**Background**
Laboratories and makers of coating equipment need a floor-standing turbomolecular pumping station for chambers of about 200 L. It brings the high-vacuum pump, its backing pump and the valves to the chamber as one set that bolts on. The controller stands apart and isn't part of this job.

**Goals**
- At least 500 L/s of nitrogen at the chamber port, and a final pressure below 1 x 10⁻⁴ Pa.
- A 200 L chamber from atmosphere to 10 Pa in 6 minutes.
- No oil in the chamber. Any lubricant stays on the fore-vacuum side.
- The chamber stays shut off from the pumps if power or compressed air fails, with either side at atmospheric pressure.
- 50,000 openings of the chamber valve.
- If the rotor seizes at full speed, its fragments stay inside and the anchored pump stays on its mounting.

**Constraints**
- Chamber port: ISO-F DN200 (flange 285 mm, 12 bolts on 260 mm), axis horizontal and 854 mm above the floor.
- At most 1,450 mm high, 1,000 mm wide and 650 mm deep from the port's face; at most 200 kg.
- On site: 400 V three-phase and 230 V, air at 0.5 to 0.7 MPa, cooling water at up to 25 °C and 2 L/min.
- Clean indoor rooms, 10 to 35 °C.
- 120 stations a year, at a works cost of at most €14,000 each.
- We are a vacuum equipment builder with sheet metal, welding, turning, multi-axis milling, grinding, balancing and leak testing. Outside suppliers offer castings, forgings, extrusions, moulded and printed plastics, springs, bellows, heat treatment, coatings, electronics and catalogue vacuum fittings.

---

**What 500 L/s at the port asks of the pump**

The gas turns a corner between a horizontal port and an upright pump. A 200 mm bore admits 314 cm² x 11.8 = 3,700 L/s, and a path of about 394 mm passes 36% of that, or 1,330 L/s. The open valve disc and its dish hide some 28% of the port, which adds (1/0.72 - 1)/3,700 to the path's resistance of 1/1,330 and leaves 1,170 L/s. A DN200 turbo pump should give about 1,200 L/s, or 1,070 behind its inlet screen. In series that makes 1/(1/1,070 + 1/1,170) = 560 L/s. A DN160 pump, scaled by area to 770 L/s, or about 685 behind its screen, would leave about 430. So the pump is DN200.

**Where two pumps fit under an 854 mm port**

The turbo pump is 454 mm long from inlet to oil cup and stands upright, because its oil returns by gravity. Laid on its side, it would need another kind of lubrication.

Only 206 mm remain under the cup, and the backing pump's head is 342 mm across, so it can't go below. In front, the depth would be 200 + 150 + 342 = 692 mm, over the limit. It therefore stands to the left, with its shaft across the station. Lines and small valves lie in front, where clamps can be reached.

**Rotor, bearings and cooling**

Eight blade rows and a drag stage share one rotor of 7075 aluminium, 229 mm across. At 27,000 rpm the tips run at 0.1145 x 2,827 = 324 m/s. Blade angles fall from 40° at the inlet, for speed, to 20° at the outlet, for compression. Axial blade gaps are 1 mm and the drag gap is 0.5 mm.

Magnetic bearings would need no oil, but they and their electronics work against the cost aim. Two hybrid ball bearings sit below the rotor's hub on the fore-vacuum side. A cone on the shaft lifts oil from the cup through the hollow shaft. Motor and bearings sit in an aluminium column, and a water jacket surrounds its lower part. An estimated 250 W warms 2 L/min by about 2 K.

**Legs that hold a seized rotor**

I estimate the crash torque at 6.3 kN m. Four legs, 120 mm from the axis, each take 13.2 kN over a free length of 169 mm, so each end sees 13.2 x 0.169 / 2 = 1.1 kN m. A solid 32 mm leg is then stressed to about 350 MPa. Quenched and tempered 42CrMo4 yields at 750. A 25 mm leg would reach about 725 MPa. The legs are shrunk 45 mm deep into the base and held by two plates in the pedestal.

**A chamber valve that stays shut**

A gate valve needs a plate that slides aside and then presses on its seat. A right-angle poppet valve does both with one rod and also turns the corner, so it is cheaper.

A vented chamber presses the disc shut. A vented pump lifts it with 0.101 MPa x 34,800 mm² = 3.5 kN. The 80 mm cylinder gives 2.5 kN at 0.5 MPa, and nothing without air. A cylinder of about 108 mm would hold disc and O-ring, but only while air lasts. Instead, a sprung bolt shoots over a hardened collar on the rod, and the lifting air draws it back. It takes 4.6 kN with the O-ring's force included.

The bolt shoots only once the disc has squeezed its O-ring, which takes 4.6 - 3.5 = 1.1 kN. Without stored air, a disc that is open when the supply fails would sink onto its seat and might not lock. So a 2 L reservoir behind a non-return valve stands beside the cylinder. The controller cuts the pilot valve's current when the supply sinks to 0.4 MPa, or 0.5 absolute. The stored air then also fills the cylinder's 0.9 L and keeps (0.5 x 2 + 0.1 x 0.9)/2.9 = 0.38 MPa absolute. That is 0.28 MPa above the atmosphere, and on 5,030 mm² it gives 1.4 kN.

A sliding stem seal would carry air into the chamber, so the stem has welded bellows. Air inside would bow one long bellows sideways. Six lengths, joined by rings that ride on the rod, share the 170 mm stroke at 28.3 mm each. The disc is dished to give their folds room.

At full lift the disc's rim hangs 36 mm below the top of the port's bore, and its dish 69 mm. Clearing the port would raise the lid by 69 mm and lengthen the cylinder by as much, to 1,452 mm overall, which is too high.

**A dry backing pump**

A rotary vane pump is cheap but puts oil in the roughing line. A diaphragm pump of 1 L/s would need 200 x ln(10⁴) = 1,840 s for the chamber. A double-sided scroll pump displaces an estimated 0.36 L a turn, or 8.6 L/s at 1,440 rpm, and needs about 215 s before line losses.

Half the wrap's pitch is 9 mm. A 3.9 mm wall and a 5 mm orbit leave a flank gap of 0.1 mm. PTFE strips seal the tips, and three pin cranks keep the orbiting scroll from turning.

The two small poppet valves for roughing and backing are shut by springs. A solenoid valve over the scroll pump shuts without current and vents only the scroll's side. Metal bellows keep the scroll's shaking off the turbo pump.

**How 120 a year shapes the pieces**

- The pedestal is laser-cut and rolled S235, with the legs' seats bored after welding. Casing and valve body are 304, rolled and welded between turned flanges, which saves turning hollow shells from solid. The casing is bored after welding, so the stator stack sits true.
- The scroll's large parts are A356 castings with 1 to 2° of draft and 2.5 mm of machining stock. Iron weighs 2.7 times as much and would use up most or all of the mass margin.
- Rotor and stator blades are milled on five axes. Blade tooling wouldn't pay at this number.
- Fans are printed in PA12.
- The supplier forms bellows no longer than four bores unguided. The 147 mm foreline is one length, and the 181 mm bypass is two.

The scroll motor, coupling, bearings, O-rings, lip seals, pilot valves, air reservoir, switches, KF clamps and gauge are bought. The main cylinder is made here, because its rod is also the valve's spindle and guides the bellows.

**Order of assembly**

1. Weld and leak-test the bodies. Shrink the legs into the base.
2. Fit column, jacket, motor, shaft and bearings, then drag stator and rotor. Balance the running set on its own bearings.
3. Insert the stator halves from the side between their spacers. Lower the casing and screw on the oil cup.
4. Screw the legs down from below, through holes in the pedestal's foot. Add screen, copper gasket and valve body, then lower in disc, bellows, lid and cylinder as one insert. Screw the lid down, then the air reservoir onto it.
5. Join the scrolls and cranks on the bench, shim the shaft for even tip gaps, and close the drum. Add motor, saddle and plate.
6. Clamp on valves, cross, hose and gauge. Fill with oil and test.

**Check against the brief**

- Port speed: about 560 L/s estimated; to be tested.
- Final pressure: 3 x 10⁻⁵ Pa expected; to be tested.
- Roughing in 6 minutes: to be tested.
- Oil-free chamber: the turbo pump's oil and the grease in the scroll's sealed bearings lie on the fore-vacuum side or outside the vacuum; to be tested with a gas analyser, also after roughing.
- Shut-off on failure: to be tested. A shut valve is held by the lock without power or air, and the roughing valve's 226 N spring holds against the 116 N of a vented chamber. A vented pump lifts the locked disc by the lock's 0.5 mm of play, which leaves its O-ring squeezed (5.3 - 4.1 - 0.5)/5.3 = 13%; tightness in that state is to be tested. If power fails while air remains, the valve shuts and locks. If all air is lost at once while it is open, the reservoir's 1.4 kN exceeds the O-ring's 1.1 kN by 0.3 kN. Whether that also covers the friction of seals, guides and lock bolt and the bellows' spring force isn't shown: these have to be added up before release, and the reservoir enlarged if they come to more. A test has to cut the air while the valve is open.
- 50,000 openings: about 135,000 estimated for the bellows; to be tested.
- Seized rotor: the legs hold by calculation; the anchors, the pedestal's welds and containment by casing and spacer rings are to be tested.
- Port: met, ISO-F DN200 at 854 mm.
- Size: met, 1,314 high, 889 wide and 583 mm deep.
- Mass: estimated at 157 to 177 kg; to be weighed.
- Site supplies: met for voltages, air and water flow. The scroll motor runs on 400 V and the isolation valve on 230 V, and the controller feeds the rest. The cylinder is sized at 0.5 MPa and the jacket for 2 L/min. How warm the turbo pump's motor and bearings run on water at 25 °C is still to be measured.
- Rooms of 10 to 35 °C: to be tested at both ends.
- Works cost: not costed, so the limit of €14,000 isn't shown to be kept; bought parts, material and hours have to be priced for 120 a year before release. Ball bearings, rolled shells, the single-rod valve and catalogue fittings serve it.

Two burdens remain for the user: oil, tip seals and hub seals need changing yearly, and the copper gasket each time its flange is opened.

One change is still open. With the supply off, the reservoir and the shut cylinder stay under pressure, at 0.7 MPa with 3.5 kN on the piston, and nothing lets this air out. Before release the hose between reservoir and pilot valve needs a tee with a hand-operated vent, and a label that says to empty both before hoses, cylinder or lid are undone.

design.py (build123d, millimetres) builds the pieces and their assembly, and ends with product, the parts list, where each made piece names the folder of its shop programs. Part 1 of 7:

FILE: design.py
"""DN200 turbomolecular pumping station: turbo pump, main valve, scroll pump, foreline and its valves."""
import math
from collections import namedtuple

from build123d import *


Screw = namedtuple("Screw", "size length")
Thread = namedtuple("Thread", "d pitch length")
Ring = namedtuple("Ring", "bore cord")
Bearing = namedtuple("Bearing", "name bore outside width")
Tube = namedtuple("Tube", "outside bore length")
Klein = namedtuple("Klein", "outside recess ring ring_bore clamp_bore clamp_outside")
Stage = namedtuple("Stage", "rows root blades angle thick rotor stator")
Dovetail = namedtuple("Dovetail", "d width depth entry")


def polar(radius, angle):
    return radius * math.cos(math.radians(angle)), radius * math.sin(math.radians(angle))


def circle(diameter, count, start=0):
    return [polar(diameter / 2, start + 360 * k / count) for k in range(count)]


def corners(x, y):
    return [(x / 2, y / 2), (-x / 2, y / 2), (-x / 2, -y / 2), (x / 2, -y / 2)]


def tan(angle):
    return math.tan(math.radians(angle))


# ---- Fastenings, fits and grooves
PITCH = {3: 0.5, 4: 0.7, 5: 0.8, 6: 1, 8: 1.25, 10: 1.5, 12: 1.75, 16: 2}
CLEAR = {3: 3.4, 4: 4.5, 5: 5.5, 6: 6.6, 8: 9, 10: 11, 12: 13.5}
HEAD = {3: 5.5, 4: 7, 5: 8.5, 6: 10, 8: 13, 10: 16, 12: 18}
SINK = {3: 6.5, 4: 8, 5: 10, 6: 11, 8: 14, 10: 18}
HEX_KEY = {3: 2.5, 4: 3, 5: 4, 6: 5, 8: 6, 10: 8, 12: 10}
NUT = {6: (10, 5.2), 12: (18, 10.8), 16: (24, 14.8)}  # ISO 4032: across flats, height
BEARING_FIT, PRESS, SHRINK, RUN, SLIP, WELD_GAP, CHROME = 0.01, 0.03, 0.05, 0.05, 0.1, 0.4, 0.01
BUSH_PLAY = RUN + PRESS  # a bush closes by nearly its interference as it is pressed in
WARM_FIT = 0.0007  # of the diameter: aluminium outgrows steel by as much at 90 C
RELIEF_DEPTH, RELIEF_WIDTH = 0.75, 2  # of the pitch
DRAFT, POCKET_DRAFT, CAST_STOCK, CAST_FILLET = 1, 2, 2.5, 3
GROOVE_DEPTH, GROOVE_WIDTH = 0.76, 1.35  # of the cord
DOVETAIL_ANGLE = 60
G_EIGHTH = Thread(9.73, 0.907, 7)  # ISO 228 G1/8
SPEED_MAGNET = Tube(4, 0, 2)
SWITCH_SLOT = [(-2, 0), (-2, -1), (-3, -1), (-3, -3.5), (3, -3.5), (3, -1), (2, -1), (2, 0)]
BOARD_T, BOARD_SCREW, BOARD_SPACER, BOARD_TAP_L = 1.6, Screw(3, 10), Tube(6, 3.2, 3), 7
CENTRE = [(0, 0)]

# ---- Standard vacuum faces: ISO 2861 (KF), ISO 3669 (CF200), ISO 1609 (ISO-F 200)
KF40 = Klein(55, 41.2, Ring(42, 5), 38.5, 47, 64)
KF25 = Klein(40, 26.2, Ring(28, 5), 24, 31, 49)
KF_RIM, KF_RECESS, KF_TAPER, KF_WEB, KF_LIP, KF_LEG = 3, 2.5, 15, 3.9, 2, 65
CF_D, CF_T, CF_WALL, CF_KNIFE, CF_TIP, CF_FLOOR = 254, 24.5, 222.2, 216.9, 0.65, 1.2
CF_HOLES, CF_HOLE_D, CF_SCREW, CF_SEAT = circle(231.8, 24, 7.5), 8.4, Screw(8, 30), 15.5
CF_GASKET = Tube(222.05, 203.4, 2)
ISO_D, ISO_T, ISO_RECESS, ISO_RECESS_DEPTH, ISO_HOLES, ISO_HOLE_D = 285, 16, 213, 4.5, circle(260, 12, 15), 11
BORE, NECK_D, EDGE_BREAK = 200, 211, 0.5

# ---- Layout
PORT_Z, LINE_Z, SCROLL_Z, SCROLL_X = 854, 522, 233, -338
PORT_Y, LINE_Y = 200, -250
INLET_OFFSET = 50
SCROLL_Y = LINE_Y + INLET_OFFSET
CROSS_LEG, CROSS_TOP, CROSS_GAUGE = 60, 53, 51
BACKING_Z = LINE_Z - CROSS_LEG - KF_WEB - KF_LEG
STUB_Y = LINE_Y + KF_LEG + KF_WEB

# ---- Pedestal and legs
PEDESTAL = Tube(300, 294, 197)
PEDESTAL_TOP_T, CUP_WAY, PEDESTAL_FOOT = 10, 140, Tube(PEDESTAL.bore, 200, 6)
ANCHORS, ANCHOR_D, HAND_HOLE_ANGLE, HAND_HOLE_H, HAND_HOLE_CORNER = circle(244, 4), CLEAR[10], 64, 100, 20
PEDESTAL_RING, PEDESTAL_RING_Z, LEG_SEAT = Tube(PEDESTAL.bore, 190, 10), 150, 9.5
LEG, LEGS = Tube(32, 0, 169), corners(178, 160)
# a rotor crash of 6.3 kN m bends each solid leg with 1.1 kN m, to 350 MPa: a socket in the base and two plates of the pedestal hold its ends
LEG_SOCKET, LEG_FOOT, LEG_LEAD_IN, LEG_SCREW, LEG_WASHER, LEG_TAP_L = 45, Tube(24, 0, 9), 1, Screw(12, 30), Tube(35, 13, 5), 28
TURBO_Z, LEG_Z = PEDESTAL.length + LEG.length, PEDESTAL_RING_Z + LEG_SEAT

# ---- Turbo pump outside; heights from the underside of its base
BASE_D, BASE_H = 286, 57
CASING_FLANGE_H, CASING_FOOT_H, CASING = 24, 29, Tube(260, 250, 155)
CASING_HEAD_Z = BASE_H + CASING_FOOT_H + CASING.length
CASING_CONE_H, CASING_HEAD_H = 10, 53
INLET_Z = TURBO_Z + CASING_HEAD_Z + CASING_HEAD_H
OUTLET_Z = BACKING_Z - TURBO_Z
SPINDLE_FLANGE_T, JACKET = 5, Tube(170, 110, 76)
JACKET_Z = -SPINDLE_FLANGE_T - JACKET.length
JACKET_GROOVES, JACKET_ROOT = [(20, 22), (25, 27), (32, 37), (42, 47), (52, 57)], 159
WATER_PORTS, WATER_FACE, WATER_FITTING = (11, 66), 84, Tube(16, 5, 29)
CUP_D, CUP_ROOT, CUP_H, CUP_FOOT_D, CUP_CONE_H = 130, 122, 79, 90, 10
CUP_GROOVES = [(18, 25), (33, 42), (50, 57), (65, 74)]

# ---- Turbo pump inside
BASE_TOP, PLENUM_D, PLENUM_Z, CHANNEL_D, CHANNEL_Z = 69, 194, 24, 160, 10
CASING_HOLES, CASING_SCREW, CASING_SEAT, CASING_TAP_L = circle(267, 8, 22.5), Screw(8, 60), 10, 15
CASING_RING, CASING_RING_Z, CASING_SPIGOT, CASING_LEAD = Ring(244.5, 3.55), 63, Tube(255, CASING.bore, 2), (1, 2.5)
OUTLET_FACE, OUTLET_BORE, OUTLET_PAD, OUTLET_RING = 137, 34, (72, 50, 6), Ring(38, 2.65)
OUTLET_HOLES, OUTLET_SCREW, PAD_PLAY = corners(52, 36), Screw(4, 14), 0.5
SOCKET_FACE, SOCKET_Z, SOCKET_PAD, SOCKET_RING, LEAD_HOLE = 140, 32, (32, 32, 3), Ring(20, 2), 16
SOCKET_HOLES, SOCKET_SCREW, SOCKET_PINS, SOLDER_CUP = corners(24, 24), Screw(3, 10), circle(11, 8), 4
SOCKET_SEAT = [(x, y, 3) for x, y in corners(SOCKET_PAD[0] + 2, SOCKET_PAD[1] + 2)]
VENT_AT, VENT_FACE, VENT_WAY, VENT_RING = [(32, 0)], 135, 6, Ring(11.2, 1.8)
VENT_THREAD, VENT_LEAD_IN, VENT_TAP_L, VENT_KNOB, VENT_FLAT = Thread(8, 1.25, 15), 4, 18, Tube(18, 0, 16), 3
COLUMN_D, COLUMN_H, COLUMN_BORE, SPINDLE_RING = 90, 164, 30, Ring(100, 3.55)
JACKET_HOLES, JACKET_SCREW, JACKET_SEAT = circle(146, 6, 30), Screw(6, 80), 11
JACKET_RING, JACKET_RING_Z = Ring(106, 2.65), (4, 72.5)
WATER_CHANNELS, WATER_ROOT, WATER_CROSSING = [(8, 36), (40, 69)], 100, 50.5
PORT_RELIEF = [(0, -4.5), (0.9, -2.7), (0.9, 2.7), (0, 4.5)]  # depth and height, from the bore and the port's axis
CUP_THREAD, CUP_RING, CUP_FLOOR, FELT = Thread(100, 2, 18), Ring(101, 2.65), 6, Tube(82, 24, 10)
OIL_LEVEL, CUP_FACE, SIGHT_GLASS, SIGHT_GLASS_SEAT = 28, 58.5, Thread(16, 1.5, 8), 26
OIL_PLUG, FILLER_Z, FILLER_SEAT, CUP_PIN_HOLES, CUP_PIN_HOLE = Thread(8, 1, 8), 49, 12, circle(70, 2), Tube(6, 0, 3)
UPPER_BEARING, LOWER_BEARING = Bearing("6002", 15, 32, 9), Bearing("6001", 12, 28, 8)
UPPER_BEARING_Z, LOWER_BEARING_Z = COLUMN_H - UPPER_BEARING.width, -76
UPPER_DAMPER, LOWER_DAMPER, DAMPER_DEPTH = Ring(UPPER_BEARING.outside, 2), Ring(LOWER_BEARING.outside, 2), 1.65
UPPER_DAMPER_Z, LOWER_DAMPER_Z = UPPER_BEARING_Z + UPPER_BEARING.width / 2, LOWER_BEARING_Z + LOWER_BEARING.width / 2
WAVE_SPRING, LOWER_FLOAT = Tube(27.5, 22, 2), 0.6  # the lower bearing stays clear of the carrier's lip, so that the spring preloads both bearings
CARRIER_D, CARRIER_T, CARRIER_SPIGOT, CARRIER_DRAINS, DRAIN_D, SPRING_PLATE_T = 88, 5, 20, circle(56, 3, 30), 6, 3
CARRIER_HOLES, CARRIER_SCREW, OIL_DISH = circle(80, 3, 30), Screw(4, 16), Tube(66, 21, 5)
OIL_GUTTER, GUTTER_DRAIN_D, RETURN_D, RETURN_R, RETURN_ANGLES = Tube(40, 0, 10), 4, 5, 40, (0, 180)
OIL_GUTTER_Z, OIL_RETURNS = UPPER_BEARING_Z - 5 - OIL_GUTTER.length, [polar(RETURN_R, angle) for angle in RETURN_ANGLES]
GUTTER_DRAIN_FALL = RETURN_R - OIL_GUTTER.outside / 2  # at 45 degrees
GUTTER_DRAIN_L, RETURN_TOP = GUTTER_DRAIN_FALL * math.sqrt(2), OIL_GUTTER_Z - GUTTER_DRAIN_FALL + RETURN_D
SPINDLE_CAP, SPINDLE_CAP_HOLES, SPINDLE_CAP_SCREW, SPINDLE_CAP_SEAT, COLUMN_RIM = Tube(80, 20.6, 8), circle(62, 3), Screw(4, 12), 3.5, 3
STATOR, STATOR_SLOTS, STATOR_SLOT = Tube(70, 34, 40), 12, [(19, -2.6), (28, -5), (28, 5), (19, 2.6)]
SLOT_WEDGE, SLOT_LINER = 1, 0.5  # the room that the wires leave at a slot's mouth and floor
OIL_FEED_D, OIL_FEED_Z, OIL_FEED_L = 4, JACKET_Z + CARRIER_SPIGOT + 4, (RETURN_R - STATOR.outside / 2) * math.sqrt(2)  # at 45 degrees
END_TURNS, END_TURN_GAP, MOTOR_ROOM = Tube(62, 37, 12), 1.5, Tube(66, 0, 54)
MAGNET, SLEEVE_D = Tube(30, 22, STATOR.length), 32
SENSOR_BOARD, SENSOR_HOLES, SPEED_MAGNET_Z = Tube(64, 31, BOARD_T), circle(52, 3, 30), 47
LEAD_CLAMP, LEAD_CLAMP_Y, LEAD_BUNDLE = (26, 10, 7), 58, 4.2
LEAD_WAY, LEAD_WAY_Z, GROMMET, GROMMET_SEAT, GROMMET_Y = 8, 30, Tube(11, 4, 6), 10, 38.5
LEAD_CLAMP_HOLES, LEAD_CLAMP_SCREW, LEAD_CLAMP_SEAT = [(-8, 0), (8, 0)], Screw(3, 10), 3.5
SHAFT_D, OIL_BORE, OIL_HOLE_D, OIL_HOLE_Z, SLINGER, SLINGER_JET = 28, 4, 2, 2, Tube(20, 15.05, 11), 1.5
CONE_THREAD, CONE, CONE_TIP, CONE_COLLAR_L = Thread(10, 1, 11), Tube(16, OIL_BORE, 72), Tube(7, 1.5, 8), 24
CONE_PILOT, CONE_FLATS, CONE_FLATS_Z = Tube(11, 0, 7), 14, (-36, -22)
ROTOR_Z, OIL_BORE_END = COLUMN_H + SLINGER.length, COLUMN_H + OIL_HOLE_Z + OIL_HOLE_D
ROTOR_WEB, ROTOR_BORE, ROTOR_WASHER, ROTOR_THREAD = 20, 14, Tube(34, 12.2, 4), Thread(12, 1, 17)
ROTOR_TAPER, ROTOR_DRIVE_UP = 1 / 12, 0.6  # the nut draws the cold rotor this far up the taper, which makes it 0.05 tight
PULLER_HOLES, PULLER_THREAD = circle(48, 4), Thread(6, 1, 12)
SHAFT_FOOT, SHAFT_NECK = LOWER_BEARING_Z + 0.5, ROTOR_Z + ROTOR_WEB - 1
CONE_STUD_Z = SHAFT_FOOT - CONE_PILOT.length
# the ground seats of the oil cone, the lower bearing, the magnet and the upper bearing: diameter, shoulder, free end
SHAFT_SEATS = [(CONE_PILOT.outside - BEARING_FIT, SHAFT_FOOT, CONE_STUD_Z), (LOWER_BEARING.bore + BEARING_FIT, LOWER_BEARING_Z + LOWER_BEARING.width, SHAFT_FOOT),
               (MAGNET.bore - RUN, 0, -MAGNET.length - 10), (UPPER_BEARING.bore + BEARING_FIT, UPPER_BEARING_Z, ROTOR_Z - 1)]
ROTOR_SEAT = [((ROTOR_BORE - (z - ROTOR_Z - ROTOR_DRIVE_UP) * ROTOR_TAPER) / 2, z) for z in (ROTOR_Z - 1, SHAFT_NECK)]
TIP_R, BLADE_GAP, BLADE_LAND, SKIRT_WALL, SKIRT_Z, DRAG_GAP = 114.5, 1, 0.5, 5, 44, 0.5
OUTLET_STAGE = Stage(rows=3, root=84, blades=46, angle=20, thick=1.2, rotor=5, stator=4)
MIDDLE_STAGE = Stage(rows=3, root=70, blades=40, angle=30, thick=1.5, rotor=8, stator=6)
INLET_STAGE = Stage(rows=2, root=55, blades=28, angle=40, thick=2, rotor=14, stator=10)
STATOR_RIM_R, STATOR_HUB_W, STACK_Z, STACK_SPRING = 121, 3, 102, Tube(249.5, 235.5, 2)
DRAG_Z, DRAG_STARTS, DRAG_DEPTH, DRAG_WIDTH, DRAG_TWIST = 46, 8, 5, 34, 100
FUNNEL_R, FUNNEL_DEPTH, FUNNEL_STEP = 93, 8, 2
DRAG_HOLES, DRAG_SCREW, DRAG_SEAT = circle(214, 6), Screw(5, 25), 15
SCREEN_SEAT, SCREEN_D, SCREEN_T, SCREEN_DEPTH, SCREEN_SLOT, SCREEN_WEB, SCREEN_SPOKE = 208, 207.5, 0.8, 2.5, 4, 1, 2
SCREEN_ZONES = [(12, 3, 3), (27, 5, 6), (52, 10, 12)]  # radius of the first ring of slots, rings, spokes


def stage_pitch(stage):
    return stage.rotor + stage.stator + 2 * BLADE_GAP


STACK = [stage for stage in (OUTLET_STAGE, MIDDLE_STAGE, INLET_STAGE) for _ in range(stage.rows)]
LEVELS = [(stage, STACK_Z + sum(map(stage_pitch, STACK[:k]))) for k, stage in enumerate(STACK)]
STACK_TOP = STACK_Z + sum(map(stage_pitch, STACK))
CASING_PILOT_L = CASING_HEAD_Z - STACK_TOP - STACK_SPRING.length
ROTOR_ROWS = [(stage, z + stage.stator + BLADE_GAP - ROTOR_Z) for stage, z in LEVELS]
# two rings of trim threads: in the hub's top face, and round the hub between the two lowest blade rows
TRIM_SCREW, TRIM_TAP_L, TRIM_PLACES, TRIM_CIRCLE = Screw(3, 4), 5, 12, 90
UPPER_TRIM_Z, LOWER_TRIM_Z = STACK_TOP - BLADE_GAP - ROTOR_Z, LEVELS[1][1] + OUTLET_STAGE.stator / 2 - ROTOR_Z

# ---- Main valve outside; heights from the floor
VALVE_Z = INLET_Z + CF_GASKET.length - 2 * CF_TIP
SHELL_Z, SHELL = 734, Tube(240, 232, 244)
TOP_FLANGE_Z, TOP_FLANGE = 975, Tube(270, 226, 18.5)
LID_Z, LID_T = 994.5, 19.5
CYLINDER_Z = LID_Z + LID_T
CAP_W, CAP_H, CAP_CORNER, BARREL = 95, 40, 5, Tube(87, 80, 220)
LOBES, LOBE_D = corners(75, 75), 15
BARREL_Z = CYLINDER_Z + CAP_H
CYLINDER_TOP = BARREL_Z + BARREL.length + CAP_H

# ---- Main valve inside and rear
WELD_SOCKET, SEAT_T = 4, 14
NECK_Z = VALVE_Z + CF_T - WELD_SOCKET
NECK = Tube(NECK_D, 203, SHELL_Z + WELD_SOCKET - NECK_Z)
SEAT_Z = SHELL_Z + SEAT_T
PORT_TUBE, BYPASS_END = Tube(208, BORE, PORT_Y - ISO_RECESS_DEPTH), 114
DISC_D, DISC_T, DISC_RIM_T, DISC_RING, DISC_GROOVE = 224, 14, 9, Ring(204, 5.3), Dovetail(210.4, 9.5, 4.1, 10)
DISH_D, DISH_DROP, DISH_FLOOR_T, DISH_ANGLE = 130, 33, 17, 30
DISH_FLOOR = DISH_FLOOR_T - DISH_DROP
STEM_FOOT_D, STEM_FOOT_T, STEM_D, STEM_PILOT = 118, 6, 30, 4
STEM_HOLES, STEM_SCREW = circle(105, 4, 45), Screw(6, 14)
STEM_Z = SEAT_Z + DISH_FLOOR
BELLOWS_PLATE, LID_RING = Tube(243, 36, 7), Ring(231, 3.55)
BELLOWS_PLATE_Z = LID_Z - BELLOWS_PLATE.length
WELD_LIP_H, WELD_LIP_W, WELD_LIP_T, PILOT_GAP, PILOT_VENT = 3, 3, 0.8, 0.5, (3.5, 1)
MAIN_STROKE, ROD_D, ROD_FOOT, ROD_HEAD = 170, 25, Thread(12, 1.75, 16), Thread(16, 1.5, 27)
STEM_H = STEM_FOOT_T + WELD_LIP_H
ROD_Z = STEM_Z + STEM_H
# the air inside would buckle one long bellows: six short lengths are welded to guide rings that ride on the rod, 17 clear of the folds
BELLOWS_LENGTHS, GUIDE_RING_T, GUIDE_HUB, GUIDE_BAND, GUIDE_VENTS, GUIDE_VENT_D = 6, 2.5, Tube(32, 26, 9), Tube(28, ROD_D, 6.3), circle(46, 3, 90), 8
BELLOWS_PITCH = (BELLOWS_PLATE_Z - WELD_LIP_H - ROD_Z + GUIDE_RING_T) / BELLOWS_LENGTHS
STEM_BELLOWS, STEM_BELLOWS_Z = Tube(90, 60, BELLOWS_PITCH - GUIDE_RING_T), [ROD_Z + k * BELLOWS_PITCH for k in range(BELLOWS_LENGTHS)]
GUIDE_RING_Z = [z - GUIDE_RING_T / 2 for z in STEM_BELLOWS_Z[1:]]
BREATHER_D, BREATHER_Y, BREATHER_SLOT = 4, 79, (7, 3)
LID_HOLES, LID_SCREW, LID_SEAT, LID_TAP_L = circle(255, 12, 15), Screw(6, 20), 11, 10
ROD_RING, ROD_RING_Z, ROD_SHANK_L, ROD_TIP, ROD_FLATS = Ring(13, 2), 12, 27, Tube(13, 0, 9), 10
ROD_GROUND, ROD_LEAD_IN = ROD_D - BUSH_PLAY - 2 * CHROME, 2.5
GUIDE_BUSH, BUSH_FLANGE, GREASE_GROOVES, ROD_SEAL = Tube(32, ROD_D, 28), Tube(38, ROD_D, 4), [(-7, -4), (-20, -17)], Tube(33, ROD_D, 6)
CAP_SPIGOT, CAP_POCKET, CAP_FLOOR, CAP_RING, CAP_SEAT, BARREL_LEAD = 8, 36, 12, Ring(77, 2), 10, 0.8
TOP_CAP_SCREW, BOTTOM_CAP_SCREW, BOTTOM_CAP_SEAT = Screw(8, 45), Screw(8, 65), 9.5
PISTON, PISTON_RING, PISTON_RING_Z = Tube(79.4, ROD_HEAD.d, 32), Ring(74, 3.55), 6
WEAR_BAND, WEAR_BAND_Z, MAGNET_BAND, MAGNET_BAND_Z = Tube(79.9, 77, 8), 21, Tube(79, 72, 5), 12
PISTON_Z = BARREL_Z + BARREL.length - CAP_SPIGOT - MAIN_STROKE - PISTON.length
# the cylinder is part of the valve: its rod is the valve's spindle and guides the bellows, and the lid's bush carries it
# end lock in the bottom cap: a sprung bolt shoots over a collar on the rod once the disc is shut, and the lifting air pushes it back
ROD_SHOULDER_Z, LOCK_SHIM, LOCK_PLAY = CYLINDER_Z + CAP_FLOOR, Tube(22, 16.1, 0.5), 0.5  # the shim is chosen to give this play under the bolt
LOCK_COLLAR_Z, LOCK_HEAD, LOCK_LEAD_IN = ROD_SHOULDER_Z + LOCK_SHIM.length, Tube(35, 0, 6), 4.5
LOCK_COLLAR = Tube(24, ROD_HEAD.d + SLIP, PISTON_Z - LOCK_COLLAR_Z)
LOCK_NOSE, LOCK_BOLT, LOCK_FLANGE, LOCK_POCKET, LOCK_STROKE = Tube(10, 0, 5), Tube(20, 0, 14.5), Tube(22.4, 0, 2), Tube(8.5, 0, 12), 4.5
LOCK_Z, LOCK_BOLT_X = LOCK_COLLAR_Z + LOCK_HEAD.length + LOCK_PLAY + LOCK_NOSE.outside / 2, CAP_POCKET / 2 + 0.5
LOCK_STOP_X = LOCK_BOLT_X + LOCK_BOLT.length
LOCK_PLUG_X, LOCK_SEAL, LOCK_SEAL_Z, LOCK_SEAL_LEAD = LOCK_STOP_X + LOCK_FLANGE.length + LOCK_STROKE, Tube(LOCK_BOLT.outside, 14, 2.8), 6, 0.6
LOCK_PLUG, LOCK_PLUG_HEAD, LOCK_PLUG_HOLES = Thread(24, 1, 6), Tube(27, 0, 2), circle(15, 2)
LOCK_SPRING = Tube(8, 6.2, LOCK_POCKET.length + LOCK_STROKE)  # 8 active coils, 23 free: 15 N locked, 26 N drawn back, which takes 0.1 MPa
SWITCH_RIB, REED = (12, 47), (6, 5, 26)
REED_Z = [PISTON_Z + MAGNET_BAND_Z + lift for lift in (0, MAIN_STROKE)]
MAIN_PILOT, MAIN_PILOT_HOLES, MAIN_PILOT_SCREW = (90, 28, 22), [(-14, -8), (14, -8)], Screw(4, 30)
MAIN_PILOT_RING, MAIN_PILOT_SOCKET, AIR_WAY, AIR_CHOKE_D, AIR_CHOKE_END, ELBOW_H = Ring(8, 1.8), -32, 5, 3, 24, 11
# stored air: 2 L at 0.4 MPa still shut and lock the main valve when the supply fails
RESERVOIR, RESERVOIR_X, RESERVOIR_END_T, RESERVOIR_PORT_Z = Tube(110, 106, 240), 107, 5, 28
RESERVOIR_FOOT = [(-48, -64, 8), (0, -64, 8), (0, 64, 8), (-48, 64, 8)]
RESERVOIR_HOLES, RESERVOIR_SCREW = [(-38, -55), (-38, 55)], Screw(6, 14)
JUNCTION, JUNCTION_Y, JUNCTION_HOLES, JUNCTION_SCREW = (84, 24, 18), 100, [(-37, 0), (37, 0)], Screw(4, 20)
JUNCTION_SOCKETS, JUNCTION_SEAT, LOWER_JUNCTION_Y = [(x, 0) for x in (-24, -8, 8, 24)], 14, 110
CORD_D, CLIP_W, CLIP_BORE, CLIP_AXIS = 3, 12, 6, 4.5

# ---- Angle valves; lengths along the stem, from where the two ports' axes cross
ANGLE_D, ANGLE_TUBE_D, ACTUATOR_W, ACTUATOR_HOLES = 76, 40, 52, corners(40, 40)
PILOT_BODY, PILOT_COIL, PILOT_T, PILOT_FITTING_X, PILOT_RIB = (-26, 9), (11, 39), 22, -7, (19, 1)
END_CAP, END_STEP, END_BOSS, POSITION_SWITCH = Thread(42, 1.5, 10), Tube(29, 0, 1.5), Tube(23, 0, 3), (18, 7, 15)
# inside and lengths
ANGLE_BACK, ANGLE_SEAT, ANGLE_ROOF, ANGLE_TOP = -36, -22, 20, 38
ANGLE_BORE, ANGLE_ROOM, ANGLE_MOUTH, ANGLE_SOCKET, ANGLE_STROKE = 34, 60, 47, 31.5, 12
POPPET_D, POPPET_T, POPPET_RING, POPPET_GROOVE = 46.5, 8, Ring(34.5, 3.55), Dovetail(38.2, 6.35, 2.8, 6.5)  # a quarter-inch cutter
SPINDLE_D, SPINDLE_THREAD = 10, Thread(6, 1, 12)
BONNET_T, BONNET_SPIGOT, BONNET_NOSE, BONNET_VENT, BONNET_BREATHER = 10, 10, 6, 2, 3
BONNET_RING, NOSE_RING, SPINDLE_SEAL = Ring(44, 2), Ring(37.5, 1.6), Ring(SPINDLE_D, 2.5)
STEM_BUSH, SEAL_ROOM = Tube(14, SPINDLE_D, 18.5), 3.5
POPPET_BELLOWS_Z = ANGLE_SEAT + POPPET_T + WELD_LIP_H
POPPET_BELLOWS = Tube(34, 22, ANGLE_TOP - BONNET_SPIGOT - WELD_LIP_H - POPPET_BELLOWS_Z)
ACTUATOR_Z, ACTUATOR_L, ACTUATOR_BORE = ANGLE_TOP + BONNET_T, 73, 40
ACTUATOR_END, STEM_BUSH_Z = ACTUATOR_Z + ACTUATOR_L, ACTUATOR_Z + BONNET_NOSE - STEM_BUSH.length
ACTUATOR_SCREW, ACTUATOR_SEAT, STOP_BORE, SPANNER_HOLE_D = Screw(4, 80), 62, 13, 3
SMALL_PISTON_Z, SMALL_PISTON, SPRING_PILOT = 56, Tube(39.7, 6.1, 10), Tube(22.5, 0, 3)
SMALL_PISTON_RING, PISTON_MAGNET = Ring(36, 2.4), Tube(38, 30, 2)
SHANK_RING, SHANK_RING_Z, SHANK_LEAD_L, SHANK_LEAD_ANGLE = Ring(4.5, 1), 4, 1.5, 20
CLOSING_SPRING = Tube(29.5, 23.1, ACTUATOR_END - END_CAP.length - SMALL_PISTON_Z - SMALL_PISTON.length)  # 6.5 active coils, 70 free: 226 N shut, 334 open
PILOT_PORT_Z, PILOT_WAY, PILOT_L, PILOT_RING, PILOT_SOCKET = 7, 2.5, 50, Ring(4, 1.5), (30, 2)
PILOT_HOLES, PILOT_SCREW, PILOT_SEAT, POSITION_SWITCH_L = [(-14, -8), (-14, -34)], Screw(3, 25), 19, 48

# ---- Isolation valve; lengths along the plunger, from where the two ports' axes cross
ISOLATOR_D, ISOLATOR_BACK, ISOLATOR_TOP = 80, -35, 44
CAN, COVER_H, COVER_EDGE = Tube(110, 104, 120), 25, 4
NIPPLE_COLLAR, NIPPLE_TIP = Tube(22, 0, 10), Tube(12, 0, 10)
CAN_END = ISOLATOR_TOP + CAN.length
# inside
ISOLATOR_SEAT, ISOLATOR_BORE, ISOLATOR_ROOM, ISOLATOR_SOCKET, ISOLATOR_STROKE = -24, 36, 58, 32, 10
SEAL_DISC_D, SEAL_DISC_T, SEAL_DISC_H, SEAL_DISC_RING, SEAL_DISC_GROOVE = 50, 8, 22, Ring(37.5, 3.55), POPPET_GROOVE._replace(d=41.2)
POLE_T, POLE_SPIGOT, POLE_RING = 10, 8, Ring(55, 2)
POLE_HOLES, POLE_SCREW, POLE_SEAT = circle(69, 4, 45), Screw(4, 14), 5.5
GUIDE_TUBE, CORE_NOSE, VENT_BORE, VENT_PAD, VENT_SEAT = Tube(40, 37, 84), 10, 3, Tube(10, 0, 4), Tube(6, 0, 0.8)
CORE_Z = ISOLATOR_TOP - POLE_SPIGOT + GUIDE_TUBE.length
PLUNGER_D, PLUNGER_FLATS, PLUNGER_NECK, PLUNGER_STUD = 36.7, 34, Tube(16, 0, 20), Thread(8, 1.25, 13)
PLUNGER_Z = ISOLATOR_SEAT + SEAL_DISC_H
PLUNGER_L = CORE_Z - CORE_NOSE - ISOLATOR_STROKE - PLUNGER_Z
RETURN_SPRING = Tube(47, 41, ISOLATOR_TOP - POLE_SPIGOT - ISOLATOR_SEAT - SEAL_DISC_T)  # 5 active coils, 76 free
BOBBIN, BOBBIN_WALL, LEAD_MARGIN = Tube(88, 40.2, CAN.length - 2 * POLE_T), 3, 10
COIL = Tube(78, 46, BOBBIN.length - 2 * BOBBIN_WALL)
HOLDING_COIL, COIL_Z = Tube(86, COIL.outside, COIL.length - LEAD_MARGIN), ISOLATOR_TOP + POLE_T + BOBBIN_WALL
COVER_WALL, CORE_THREAD, NIPPLE_THREAD = 5, Thread(16, 1.5, 20), Thread(8, 1.25, 19)
CORE_SHOULDER, CORE_PILOT, NIPPLE_DEPTH, THROTTLE = CAN_END - POLE_T - CORE_Z, 6, 12, Tube(4, 1, 4)
NIPPLE_KEY, NIPPLE_KEY_L, NIPPLE_MOUTH_L = 6, 6, 9
CORE_L = CORE_SHOULDER + CORE_PILOT + CORE_THREAD.length
RECTIFIER, RECTIFIER_HOLES, COIL_LEAD_R, COIL_LEAD_ANGLES, COIL_LEAD_HOLE = Tube(84, 36, BOARD_T), circle(72, 3), 46.5, (-25, -42), 6
CUT_OUT, CUT_OUT_ANGLE, CUT_OUT_LEAD_ANGLE, CUT_OUT_Z = (7, 6.5, 2.5), 100, 130, COIL_Z + COIL.length - LEAD_MARGIN / 2
POWER_SOCKET, POWER_SOCKET_FACE, POWER_SOCKET_SEAT, POWER_SOCKET_Z, POWER_PINS = Thread(12, 1, 8), 54, 18, 12, circle(5, 3)
SOCKET_NUT, SOCKET_NUT_FACE, SOCKET_NUT_SEAT = Tube(15, POWER_SOCKET.d, 3), 50.2, (10, 25)
EARTH_AT, EARTH_SCREW, EARTH_WASHER, EARTH_NOTCH, EARTH_LUG_T = (0, 45), Screw(4, 10), Tube(8, 4.3, 0.8), 14, 0.8

# ---- Scroll pump outside; lengths along the shaft, from the middle of the head
HEAD_R, HEAD_HALF, HEAD_EDGE, RIBS, RIB_T, RIB_H = 166, 63.5, 5, 48, 5, 5
RIB_R, HEAD_END = HEAD_R + RIB_H, HEAD_HALF + RIB_H
HEAD_LEAN = 1.2  # drum and ribs have draft from the middle
BELL_R, BELL_L, BELL_EDGE, BELL_STEPS = 116, 85.5, 30, [(136, 7.5), (126, 22)]
MOTOR_Z = -HEAD_END - BELL_L
MOTOR_R, MOTOR_ROOT_R, MOTOR_L, MOTOR_FIN_T, MOTOR_CROWN, MOTOR_BOSS = 93.5, 83, 209, 4.5, 3, Tube(54, 0, 7.5)
COWL_R, COWL_RING_H, COWL_ROOT_R, COWL_EDGE_H, COWL_H, COWL_EDGE = 140, 8, 133, 57.5, 65.5, 16
COWL_LEAN = 1  # wall and ribs have draft
INLET_D = 44.5
PLATE, PLATE_X, PLATE_CORNER, MAT_T, MAT_CORNER = (350, 300, 25), -444.5, 2, 10, 10
PLATE_ANCHORS = corners(310, 260)
SADDLE_Z = MAT_T + PLATE[2]
SADDLE_FROM, SADDLE_TO, SADDLE_SLOPE = -186, -26, 35

# ---- Scroll pump inside and rear
ORBIT, WRAP_PITCH, WRAP_T, WRAP_FIRST_R, WRAP_HALF_TURNS, WRAP_START = 5, 18, 3.9, 44, 7, 60
FLOOR, TIP_GAP, SCROLL_PLATE_T, CHAMBER_R, SKIRT_R = 38, 0.2, 10, 144, 160
SWEPT_R, GUTTER, CHAMBER_BORED, HEAD_JOINT = 114, 1.5, 50, 41
ORBITER_R, ORBITER_HALF, HUB_D, TRANSFER_AT = 110, 6, 62, polar(38, 180)
TIP_SEAL_W, TIP_SEAL_H, BACKING_T, TIP_GROOVE_W, TIP_GROOVE_H = 1.9, 2, 1.5, 2, 3
FINS, FIN_LOW, SHORT_FIN_R, FAN_ROOM_R, BOSS_D = 24, 7, 70, 108, 80
MAIN_BEARING, HUB_BEARING, CRANK_BEARING = Bearing("6204", 20, 47, 14), Bearing("6006", 30, 55, 13), Bearing("6900", 10, 22, 6)
ECCENTRIC_HALF, HUB_BEARING_Z, SEAL_SLEEVE, LIP_SEAL, LIP_SEAL_Z, LIP_SEAL_FIT = 37, 20, Tube(25, 20, 10.5), Tube(35, 25, 7), 40, 0.09
CIRCLIP, CIRCLIP_Z = Tube(35.6, 28.6, 1.5), HUB_BEARING_Z + HUB_BEARING.width  # DIN 471
HUB_SEAL, HUB_SEAL_SEAT = Tube(59.8, 55.6, TIP_SEAL_H), 60
# the front main bearing locates the shaft, between two shim sets that are traded to even out the tip gaps; the rear one slides on it against a wave spring
SHIM_SET, FLOAT_SPRING = Tube(28, 20.1, 1.5), Tube(25, 20.5, 1.5)
SLEEVE_END = ECCENTRIC_HALF + SEAL_SLEEVE.length
MAIN_BEARING_Z = SLEEVE_END + SHIM_SET.length
BOSS_END = MAIN_BEARING_Z + MAIN_BEARING.width
BEARING_CAP, BEARING_CAP_HOLES, BEARING_CAP_SCREW = Tube(78, 41, 4), circle(64, 3, 60), Screw(4, 12)
CRANKS, CRANK_BOSS_D, EAR_D, CRANK_WEB, CRANK_WEB_D = circle(244, 3, 80), 32, 30, 6, 20
# a crank's load turns with it, so the outer rings are pressed in, and the crank slips into the inner rings and floats between them
CRANK_PIN_D, CRANK_LIP, CRANK_FLOAT = CRANK_BEARING.bore - 2 * BEARING_FIT, 1.5, 0.2
CRANK_FACE = ORBITER_HALF + CRANK_LIP + CRANK_FLOAT + CRANK_WEB
SHAFT_HOLE, HUB_HOLE, CRANK_HOLE, ECCENTRIC_D, CRANK_COLLAR_D = 27, 49, 18, 36, 13
CRANK_TIE, CRANK_TIE_R, FRONT_SCROLL_D, HEAD_SPIGOT_D = 21, 3.5, 2 * SKIRT_R - 0.4, 2 * CHAMBER_R - 0.2
HEAD_RING, HEAD_CIRCLE, HEAD_SCREW, HEAD_SEAT = Ring(288, 3), 308, Screw(6, 20), 9
HEAD_HOLES = circle(HEAD_CIRCLE, 8, 22.5)
DOWELS, DOWEL, JACKING_HOLES = circle(HEAD_CIRCLE, 2, 82.5), Tube(5, 0, 16), circle(HEAD_CIRCLE, 2, 172.5)
DOWEL_HOLE, DOWEL_SLOT_L = DOWEL.outside + 2 * BEARING_FIT, 6.5
LUG_CIRCLE, LUG_START, LUG_W, LUG_H, LUG_SEAT, LUG_SCREW, LUG_PAD_D = 296, 37.5, 18, 11, 5.5, Screw(6, 14), 22
FIN_TIP, FIN_RELIEF_R = HEAD_END - 0.5, COWL_R + 2  # cowl and coupling housing seat on their lugs alone, and their flanges clear the fins
COWL_WALL, COWL_THROAT_R, COWL_HUB_R, GRILLE_R = 4, 103, 40, (74, 110)
WEIGHT_R, WEIGHT_T, WEIGHT_NOSE, FAN_PEG_D, FAN_PEG_AT = 49, 14, 4.5, 8, (0, 26)
WEIGHT_Z, WEIGHT_HUB_R, WEIGHT_SCREW = BOSS_END + SHIM_SET.length, 18, Screw(5, 8)
FAN_Z = WEIGHT_Z + WEIGHT_NOSE + WEIGHT_T
FAN_R, FAN_WEB, FAN_RIM, FAN_BLADES, FAN_ANGLE, FAN_BLADE_T, FAN_LAND = 100, 4, Tube(106, 100, 18), 9, 30, 2.5, 1.5
COUPLING_Z = FAN_Z + FAN_WEB
COUPLING_D, PUMP_HUB_L, SPIDER_L, MOTOR_HUB_L, HUB_SCREW = 40, 14, 12, 25, Screw(5, 8)
KEY_W, KEY_DEPTH, KEYWAY_DEPTH, KEY_Z, FRONT_KEY_L, REAR_KEY_L, MOTOR_KEY_Z, MOTOR_KEY_L = 6, 3.5, 2.8, 70, 14, 28, 18, 20
SHAFT_WASHER, SHAFT_LOCK, SHAFT_SCREW = Tube(30, 8.4, 3), Tube(13, 8.4, 0.8), Screw(8, 16)
SHAFT_ENDS, TIGHT_SEAT_ENDS = (COUPLING_Z, 0.5 - COUPLING_Z - PUMP_HUB_L), (BOSS_END, -SLEEVE_END)
MOTOR_SHAFT, MOTOR_SPIGOT = Tube(19, 0, 40), Tube(110, 0, 3.5)  # IEC 80, B14 FT130
MOTOR_HOLES, MOTOR_SCREW, BELL_WALL, BELL_END_T, BELL_SPIGOT = circle(130, 4, 45), Screw(8, 20), 12, 10, 3
TERMINAL_BOX, TERMINAL_BOX_Z, GLAND = (90, 90, 135), 100, Tube(22, 10, 22)
INTAKE_SLOTS, INTAKE_SLOT, MOTOR_SCREW_SEAT = [(y, 39) for y in range(-70, 71, 14)], (30, 9), 16
INLET_SEAT, INLET_THREAD, INLET_BORE, INLET_RING = 148, Thread(36, 1.5, 12), 30, Ring(36, 2)
EXHAUST_AT, EXHAUST_Z, EXHAUST_BORE, EXHAUST_FACE = (43, 0), -49, 9, 168
EXHAUST_PAD_W, EXHAUST_SEAT_D, EXHAUST_PORT_D = 26, 32, 10
EXHAUST_THREAD, EXHAUST_RING, EXHAUST_L = Thread(16, 1.5, 11), Ring(19, 1.8), 45
CHECK_SEAT, CHECK_ROOM, CHECK_T, CHECK_LIFT, EXHAUST_FLATS, EXHAUST_FLATS_Z = 6, 16, 8, 3, 24, (6, 18)
CHECK_SPRING, RETAINER, RETAINER_HOLE_D = Tube(6.8, 6, 18), Thread(18, 1, 7), 3  # 10 active coils, 22 free: it opens at 0.05 bar
RETAINER_Z = CHECK_SEAT + CHECK_T + CHECK_SPRING.length
BALLAST_ANGLE, BALLAST_R, BALLAST_PORT_D, BALLAST_WAY, BALLAST_FIN_W = 30, 66, 2, 4, 15
BALLAST_FACE, BALLAST_SEAT_D, BALLAST_THREAD = 164, 12, Thread(5, 0.8, 6)
SADDLE_WALL, SADDLE_ROOF, SADDLE_BOSS_W, SADDLE_GAP = 8, 66, 25, 2
BELL_FEET, BELL_FOOT_SCREW = [(-102, 0), (-120, 0)], Screw(8, 25)
HEAD_FEET, HEAD_FOOT_SCREW, HEAD_FOOT_SEAT = [(-38, -11), (-38, 11)], Screw(8, 30), 14
SADDLE_SEATS = [(BELL_R, -128, -93), (RIB_R + 0.02, -58, SADDLE_TO)]
SADDLE_HOLES, SADDLE_SCREW, SADDLE_SEAT = [(x, y) for x in (-170, -42) for y in (-100, 100)], Screw(10, 30), 11
# a key reaches every screw of the saddle from below, through openings in the plate and the mat
SADDLE_X, WINDOW_FROM, PLATE_WINDOW_TO, MAT_WINDOW_TO, WINDOW_W, WINDOW_CORNER = SCROLL_X - PLATE_X, -176, -58, -28, 150, 15
PLATE_SCREWS, PLATE_KEY_HOLES = ([(SADDLE_X + x, y) for x, y in places] for places in (SADDLE_HOLES, HEAD_FEET))
PLATE_KEY_HOLE_D, MAT_KEY_HOLE_D = 15, 20

# ---- Foreline, clamps and gauge
LINE_D, LINE_BORE, BRANCH_D, BRANCH_BORE = 42.4, 38.4, 28, 24
HOSE_D, HOSE_BORE, HOSE_PLY, CUFF_L, CUFF_RIM, CUFF_BEAD = 47, 37.6, 0.2, 29, 1.5, 25
HOSE_FROM, HOSE_TO, RISER_TOP = SCROLL_X + KF_LEG + KF_WEB, -CROSS_LEG - KF_WEB, PORT_Z - KF_LEG - KF_WEB
HOSE_L, HOSE_FOLDS = HOSE_TO - HOSE_FROM - 2 * CUFF_L, 25
# a bellows over four bores long squirms as it is formed, so the bypass is two lengths
RISER_L, RISER_FOLDS = (RISER_TOP - CUFF_L - LINE_Z - CROSS_TOP) / 2, 15
CLAMP_W, CLAMP_GAP, CLAMP_ROOT, CLAMP_SLOT, CLAMP_LUG_R, CLAMP_SEAT = 15, 3, 4.5, 6.4, 6, 13
HINGE_OUT, HINGE_PITCH, BOLT_OUT, BOLT_PIVOT, RIVET_D, CLAMP_SLOT_END = 7.5, CLAMP_GAP + 2 * CLAMP_LUG_R, 12, 9, 4, 7
SWING_BOLT, CLAMP_WASHER, INLET_CLAMP_TURN = Screw(6, 50), Tube(12, 6.4, 1.6), 7
GAUGE_NECK_L, GAUGE, HEADER, GAUGE_BASE = 25, Tube(32, 29, 86), Tube(33, 0, 3), Tube(33, 0, 22)
OCTAL_PINS, OCTAL_PIN, OCTAL_PROUD, OCTAL_KEY = circle(17.45, 8, 22.5), Tube(2.4, 0, 22), 10, Tube(7.8, 0, 15)  # IEC 60067 octal
GAUGE_BASE_Z, OCTAL_PIN_Z = GAUGE.length + HEADER.length, GAUGE_BASE.length + OCTAL_PROUD - OCTAL_PIN.length


# ======== Features

def turn(profile, mode=Mode.ADD, on=Plane.XY):
    """Revolves (radius, height) or (radius, height, corner radius) points about the plane's normal."""
    revolve(outline(profile, Plane(on.origin, on.x_dir, -on.y_dir)), Axis(on.origin, on.z_dir), mode=mode)


def outline(points, on=Plane.XY):
    with BuildSketch(on) as sketch:
        with BuildLine():
            Polyline(*[point[:2] for point in points], close=True)
        make_face()
        for x, y, radius in (point for point in points if len(point) == 3):
            fillet(sketch.vertices().sort_by_distance((x, y, 0))[0], radius)
    return sketch.sketch


def prism(points, z0, z1, on=Plane.XY, mode=Mode.ADD):
    return extrude(outline(points, on.offset(z0)), z1 - z0, dir=on.z_dir, mode=mode)


def block(x0, x1, y0, y1, z0, z1, on=Plane.XY, mode=Mode.ADD):
    return prism([(x0, y0), (x1, y0), (x1, y1), (x0, y1)], z0, z1, on, mode)


def disc(d, z0, z1, at=CENTRE, on=Plane.XY, bore=0, mode=Mode.ADD):
    with BuildSketch(on.offset(z0)) as sketch:
        with Locations(*at):
            Circle(d / 2)
            if bore:
                Circle(bore / 2, mode=Mode.SUBTRACT)
    extrude(sketch.sketch, z1 - z0, dir=on.z_dir, mode=mode)


def hexagon(flats, z0, z1, at=CENTRE, on=Plane.XY, mode=Mode.ADD):
    with BuildSketch(on.offset(z0)) as sketch:
        with Locations(*at):
            RegularPolygon(flats / 2, 6, major_radius=False)
    extrude(sketch.sketch, z1 - z0, dir=on.z_dir, mode=mode)


def drill(d, z0, z1, at=CENTRE, on=Plane.XY, bore=0):
    disc(d, z0, z1, at, on, bore, Mode.SUBTRACT)


def tap(size, face, depth, at=CENTRE, on=Plane.XY, pitch=None):
    """A blind thread from the face, with its core hole two and a half pitches deeper."""
    pitch = pitch or PITCH[size]
    drill(size, face, face + depth, at, on)
    drill(round(size - pitch, 1), face, face + depth + math.copysign(2.5 * pitch, depth), at, on)


def stud(thread, shoulder, way):
    """The profile of an outside thread, from the relief at its shoulder to the chamfer at its tip."""
    r, step, relief = thread.d / 2, RELIEF_DEPTH * thread.pitch, RELIEF_WIDTH * thread.pitch
    return [(x, shoulder + way * z) for x, z in ((r - step, 0), (r - step, relief), (r, relief + step), (r, thread.length - step), (r - step, thread.length))]


def thread_relief(thread, floor):
    """The run-out of an inside thread that is cut from above."""
    drill(thread.d + 0.3, floor, floor + RELIEF_WIDTH * thread.pitch)


def journal(d, shoulder, end):
    """The profile of a ground seat, from the wheel's run-out at its shoulder to the lead-in at its end."""
    r, way = d / 2, math.copysign(1, end - shoulder)
    return [(r - 0.2, shoulder), (r - 0.2, shoulder + way * 1.5), (r, shoulder + way * 2), (r, end - way), (r - 0.25, end)]


def weld_lip(bellows, face, way):
    """The profile of the thin collar that a bellows' last ply is welded to."""
    r = bellows.outside / 2
    return [(x, face + way * z) for x, z in ((r - WELD_LIP_W, 0), (r - WELD_LIP_W, WELD_LIP_H - WELD_LIP_T), (r, WELD_LIP_H - WELD_LIP_T), (r, WELD_LIP_H))]


def counterbore(size, face, seat, through, at=CENTRE, on=Plane.XY):
    drill(SINK[size], face, seat, at, on)
    drill(CLEAR[size], seat, through, at, on)


def flats(across, z0, z1, reach=30):
    for side in (1, -1):
        block(side * across / 2, side * reach, -reach, reach, z0, z1, mode=Mode.SUBTRACT)


def around(shape, count, start=0, mode=Mode.ADD):
    with PolarLocations(0, count, start):
        add(shape, mode=mode)


def groove_depth(ring):
    return round(GROOVE_DEPTH * ring.cord, 1)


def groove_width(ring):
    return round(GROOVE_WIDTH * ring.cord, 1)


def face_groove(ring, face, way, on=Plane.XY):
    """The ring hugs the groove's inner wall, as suits a vacuum inside it."""
    drill(ring.bore + 2 * groove_width(ring), face, face + way * groove_depth(ring), on=on, bore=ring.bore)


def rim_groove(ring, z):
    drill(ring.bore + 2 * ring.cord, z - groove_width(ring) / 2, z + groove_width(ring) / 2, bore=ring.bore)


def dovetail_mouth(groove):
    return groove.width - 2 * groove.depth / tan(DOVETAIL_ANGLE)


def dovetail_groove(groove):
    """It keeps a seat's O-ring in the underside of a disc when the valve opens against air."""
    mean, mouth, floor = groove.d / 2, dovetail_mouth(groove) / 2, groove.width / 2
    turn([(mean - mouth, 0), (mean + mouth, 0), (mean + floor, groove.depth), (mean - floor, groove.depth)], Mode.SUBTRACT)
    drill(groove.entry, 0, groove.depth, [(0, mean)])  # the cutter's way in, which also vents the groove

def damper_groove(ring, z):
    """A turbo bearing floats in an O-ring, so that the rotor passes its critical speed early in the run-up."""
    drill(ring.bore + 2 * DAMPER_DEPTH, z - groove_width(ring) / 2, z + groove_width(ring) / 2)


def warm_seat(bearing):
    """The bore in aluminium that still grips the bearing when the pump is warm."""
    return round(bearing.outside * (1 - WARM_FIT), 2)


def radial(angle, z=0):
    """A plane on the axis that looks outward at this angle; its y runs along the axis."""
    return Plane((0, 0, z), (*polar(1, angle + 90), 0), (*polar(1, angle), 0))


def kf_flange(size, tube, bore, face=0, way=1):
    """The profile of an ISO 2861 flange from the bore round to the tube, which runs off along way."""
    back = KF_RIM + (size.outside - tube) / 2 * tan(KF_TAPER)
    points = [(bore, KF_RECESS), (size.recess, KF_RECESS), (size.recess, 0), (size.outside, 0), (size.outside, KF_RIM), (tube, back)]
    return [(d / 2, face + way * z) for d, z in points]


def cf_flange(face, way):
    """The profile of an ISO 3669 CF200 flange from the bore over the knife edge to the back of the rim."""
    gutter = CF_TIP + (CF_WALL - CF_KNIFE) / 2 * tan(20)
    points = [(BORE, CF_FLOOR), (CF_KNIFE - 0.6, CF_FLOOR), (CF_KNIFE, CF_TIP), (CF_WALL, gutter), (CF_WALL, 0), (CF_D - 1, 0), (CF_D, 0.5), (CF_D, CF_T)]
    return [(d / 2, face + way * z) for d, z in points]


def blade(r0, r1, z0, height, angle, thick, land=BLADE_LAND):
    """A flat blade along x, with a land on both edges; a positive angle puts its upper edge ahead when it turns anticlockwise."""
    slope, way = tan(abs(angle)), math.copysign(1, angle)
    lean, half = height / 2 / slope, thick / 2 / math.sin(math.radians(abs(angle)))
    nose = lean + half - land / slope
    edge = [(nose, height / 2 - land), (nose, height / 2), (lean - half, height / 2)]
    return prism([(side * way * y, z0 + height / 2 + side * z) for side in (1, -1) for y, z in edge], r0, r1, Plane.YZ, Mode.PRIVATE)


def drafted(sketch, z0, z1, mode=Mode.ADD, draft=POCKET_DRAFT):
    """A cast boss or rib, which narrows from the sketch at z0 toward z1."""
    foot = sketch.face()
    shape = extrude(foot if foot.normal_at().Z > 0 else -foot, abs(z1 - z0), taper=draft, mode=Mode.PRIVATE)
    return add(Pos(0, 0, z0) * (shape if shape.center().Z * (z1 - z0) > 0 else shape.mirror(Plane.XY)), mode=mode)


def tapered(points, z0, z1, mode=Mode.ADD, draft=POCKET_DRAFT):
    return drafted(outline(points), z0, z1, mode, draft)


def spoke(r0, r1, width, corner=0):
    return [(r, y, corner)[:3 if corner else 2] for r, y in ((r0, -width / 2), (r1, -width / 2), (r1, width / 2), (r0, width / 2))]


def rib(profile, thick=RIB_T):
    return prism(profile, -thick / 2, thick / 2, Plane.XZ, Mode.PRIVATE)


def make_tube(tube):
    with BuildPart() as piece:
        disc(tube.outside, 0, tube.length, bore=tube.bore)
    return piece.part


# ======== Standard parts

def make_cap_screw(screw):
    r, head, lead = screw.size / 2, HEAD[screw.size] / 2, min(0.12 * screw.size, 0.6)
    with BuildPart() as piece:
        turn([(0, -screw.length), (r - lead, -screw.length), (r, lead - screw.length), (r, 0), (head, 0),
              (head, 0.9 * screw.size), (head - 0.1 * screw.size, screw.size), (0, screw.size)])
        hexagon(HEX_KEY[screw.size], 0.45 * screw.size, screw.size, mode=Mode.SUBTRACT)
    return piece.part


def make_vented_screw(screw):
    """Drilled through, so that its blind hole traps no air in the vacuum."""
    with BuildPart() as piece:
        add(make_cap_screw(screw))
        drill(0.25 * screw.size, -screw.length, screw.size)
    return piece.part


def make_sunk_screw(screw):
    r = screw.size / 2
    with BuildPart() as piece:
        turn([(0, -screw.length), (r, -screw.length), (r, -1.24 * r), (2.24 * r, 0), (0, 0)])
        hexagon(1.25 * r, -0.88 * r, 0, mode=Mode.SUBTRACT)
    return piece.part


def make_set_screw(screw):
    with BuildPart() as piece:
        disc(screw.size, -screw.length, 0)
        hexagon(screw.size / 2, -screw.size / 2, 0, mode=Mode.SUBTRACT)
    return piece.part


def make_trim_screw():
    with BuildPart() as piece:
        add(make_set_screw(TRIM_SCREW))
        drill(0.25 * TRIM_SCREW.size, -TRIM_SCREW.length, 0)
    return piece.part


def make_nut(size, across, height):
    with BuildPart() as piece:
        hexagon(across, 0, height)
        drill(size, 0, height)
    return piece.part


def make_lock_nut(size):
    across, height = NUT[size]
    top = height + 0.3 * size
    with BuildPart() as piece:
        hexagon(across, 0, height)
        turn([(0, height), (0.47 * across, height), (0.4 * across, top), (0, top)])
        drill(size, 0, top)
    return piece.part


def make_circlip():
    eyes = [(x, -CIRCLIP.bore / 2 - 2) for x in (-3.2, 3.2)]
    with BuildPart() as piece:
        disc(CIRCLIP.outside, 0, CIRCLIP.length)
        disc(4.4, 0, CIRCLIP.length, eyes)
        drill(CIRCLIP.bore, 0, CIRCLIP.length)
        drill(2, 0, CIRCLIP.length, eyes)
        block(-1.2, 1.2, -CIRCLIP.outside, 0, 0, CIRCLIP.length, mode=Mode.SUBTRACT)
    return piece.part


def make_wing_nut():
    with BuildPart() as piece:
        turn([(0, 0), (6, 0), (4.8, 7.8), (0, 7.8)])
        around(rib([(4, 2.8), (5.5, 2.8), (11.4, 7.2), (15, 13.8, 1.5), (10.2, 15.6, 2), (4, 7.8)], 2.4), 2)
        drill(SWING_BOLT.size, 0, 7.8)
    return piece.part


def make_rivet():
    with BuildPart() as piece:
        turn([(0, 2.4), (3.5, 2.4, 2.3), (3.5, 0), (RIVET_D / 2, 0), (RIVET_D / 2, -CLAMP_W), (3.5, -CLAMP_W), (3.5, -CLAMP_W - 2.4, 2.3), (0, -CLAMP_W - 2.4)])
    return piece.part


def make_o_ring(ring):
    with BuildPart() as piece:
        Torus((ring.bore + ring.cord) / 2, ring.cord / 2)
    return piece.part


def race(bearing):
    return bearing.bore + 0.32 * (bearing.outside - bearing.bore)


def ball_track(bearing, play=0, mode=Mode.ADD):
    """The ring that the balls sweep; a quarter of a ball lies in the inner ring's raceway."""
    ball = (bearing.outside - bearing.bore) / 4
    add(Pos(0, 0, bearing.width / 2) * Solid.make_torus(race(bearing) / 2 + ball / 4, ball / 2 + play), mode=mode)


def make_inner_ring(bearing):
    with BuildPart() as piece:
        disc(race(bearing), 0, bearing.width, bore=bearing.bore)
        ball_track(bearing, RUN, Mode.SUBTRACT)
    return piece.part
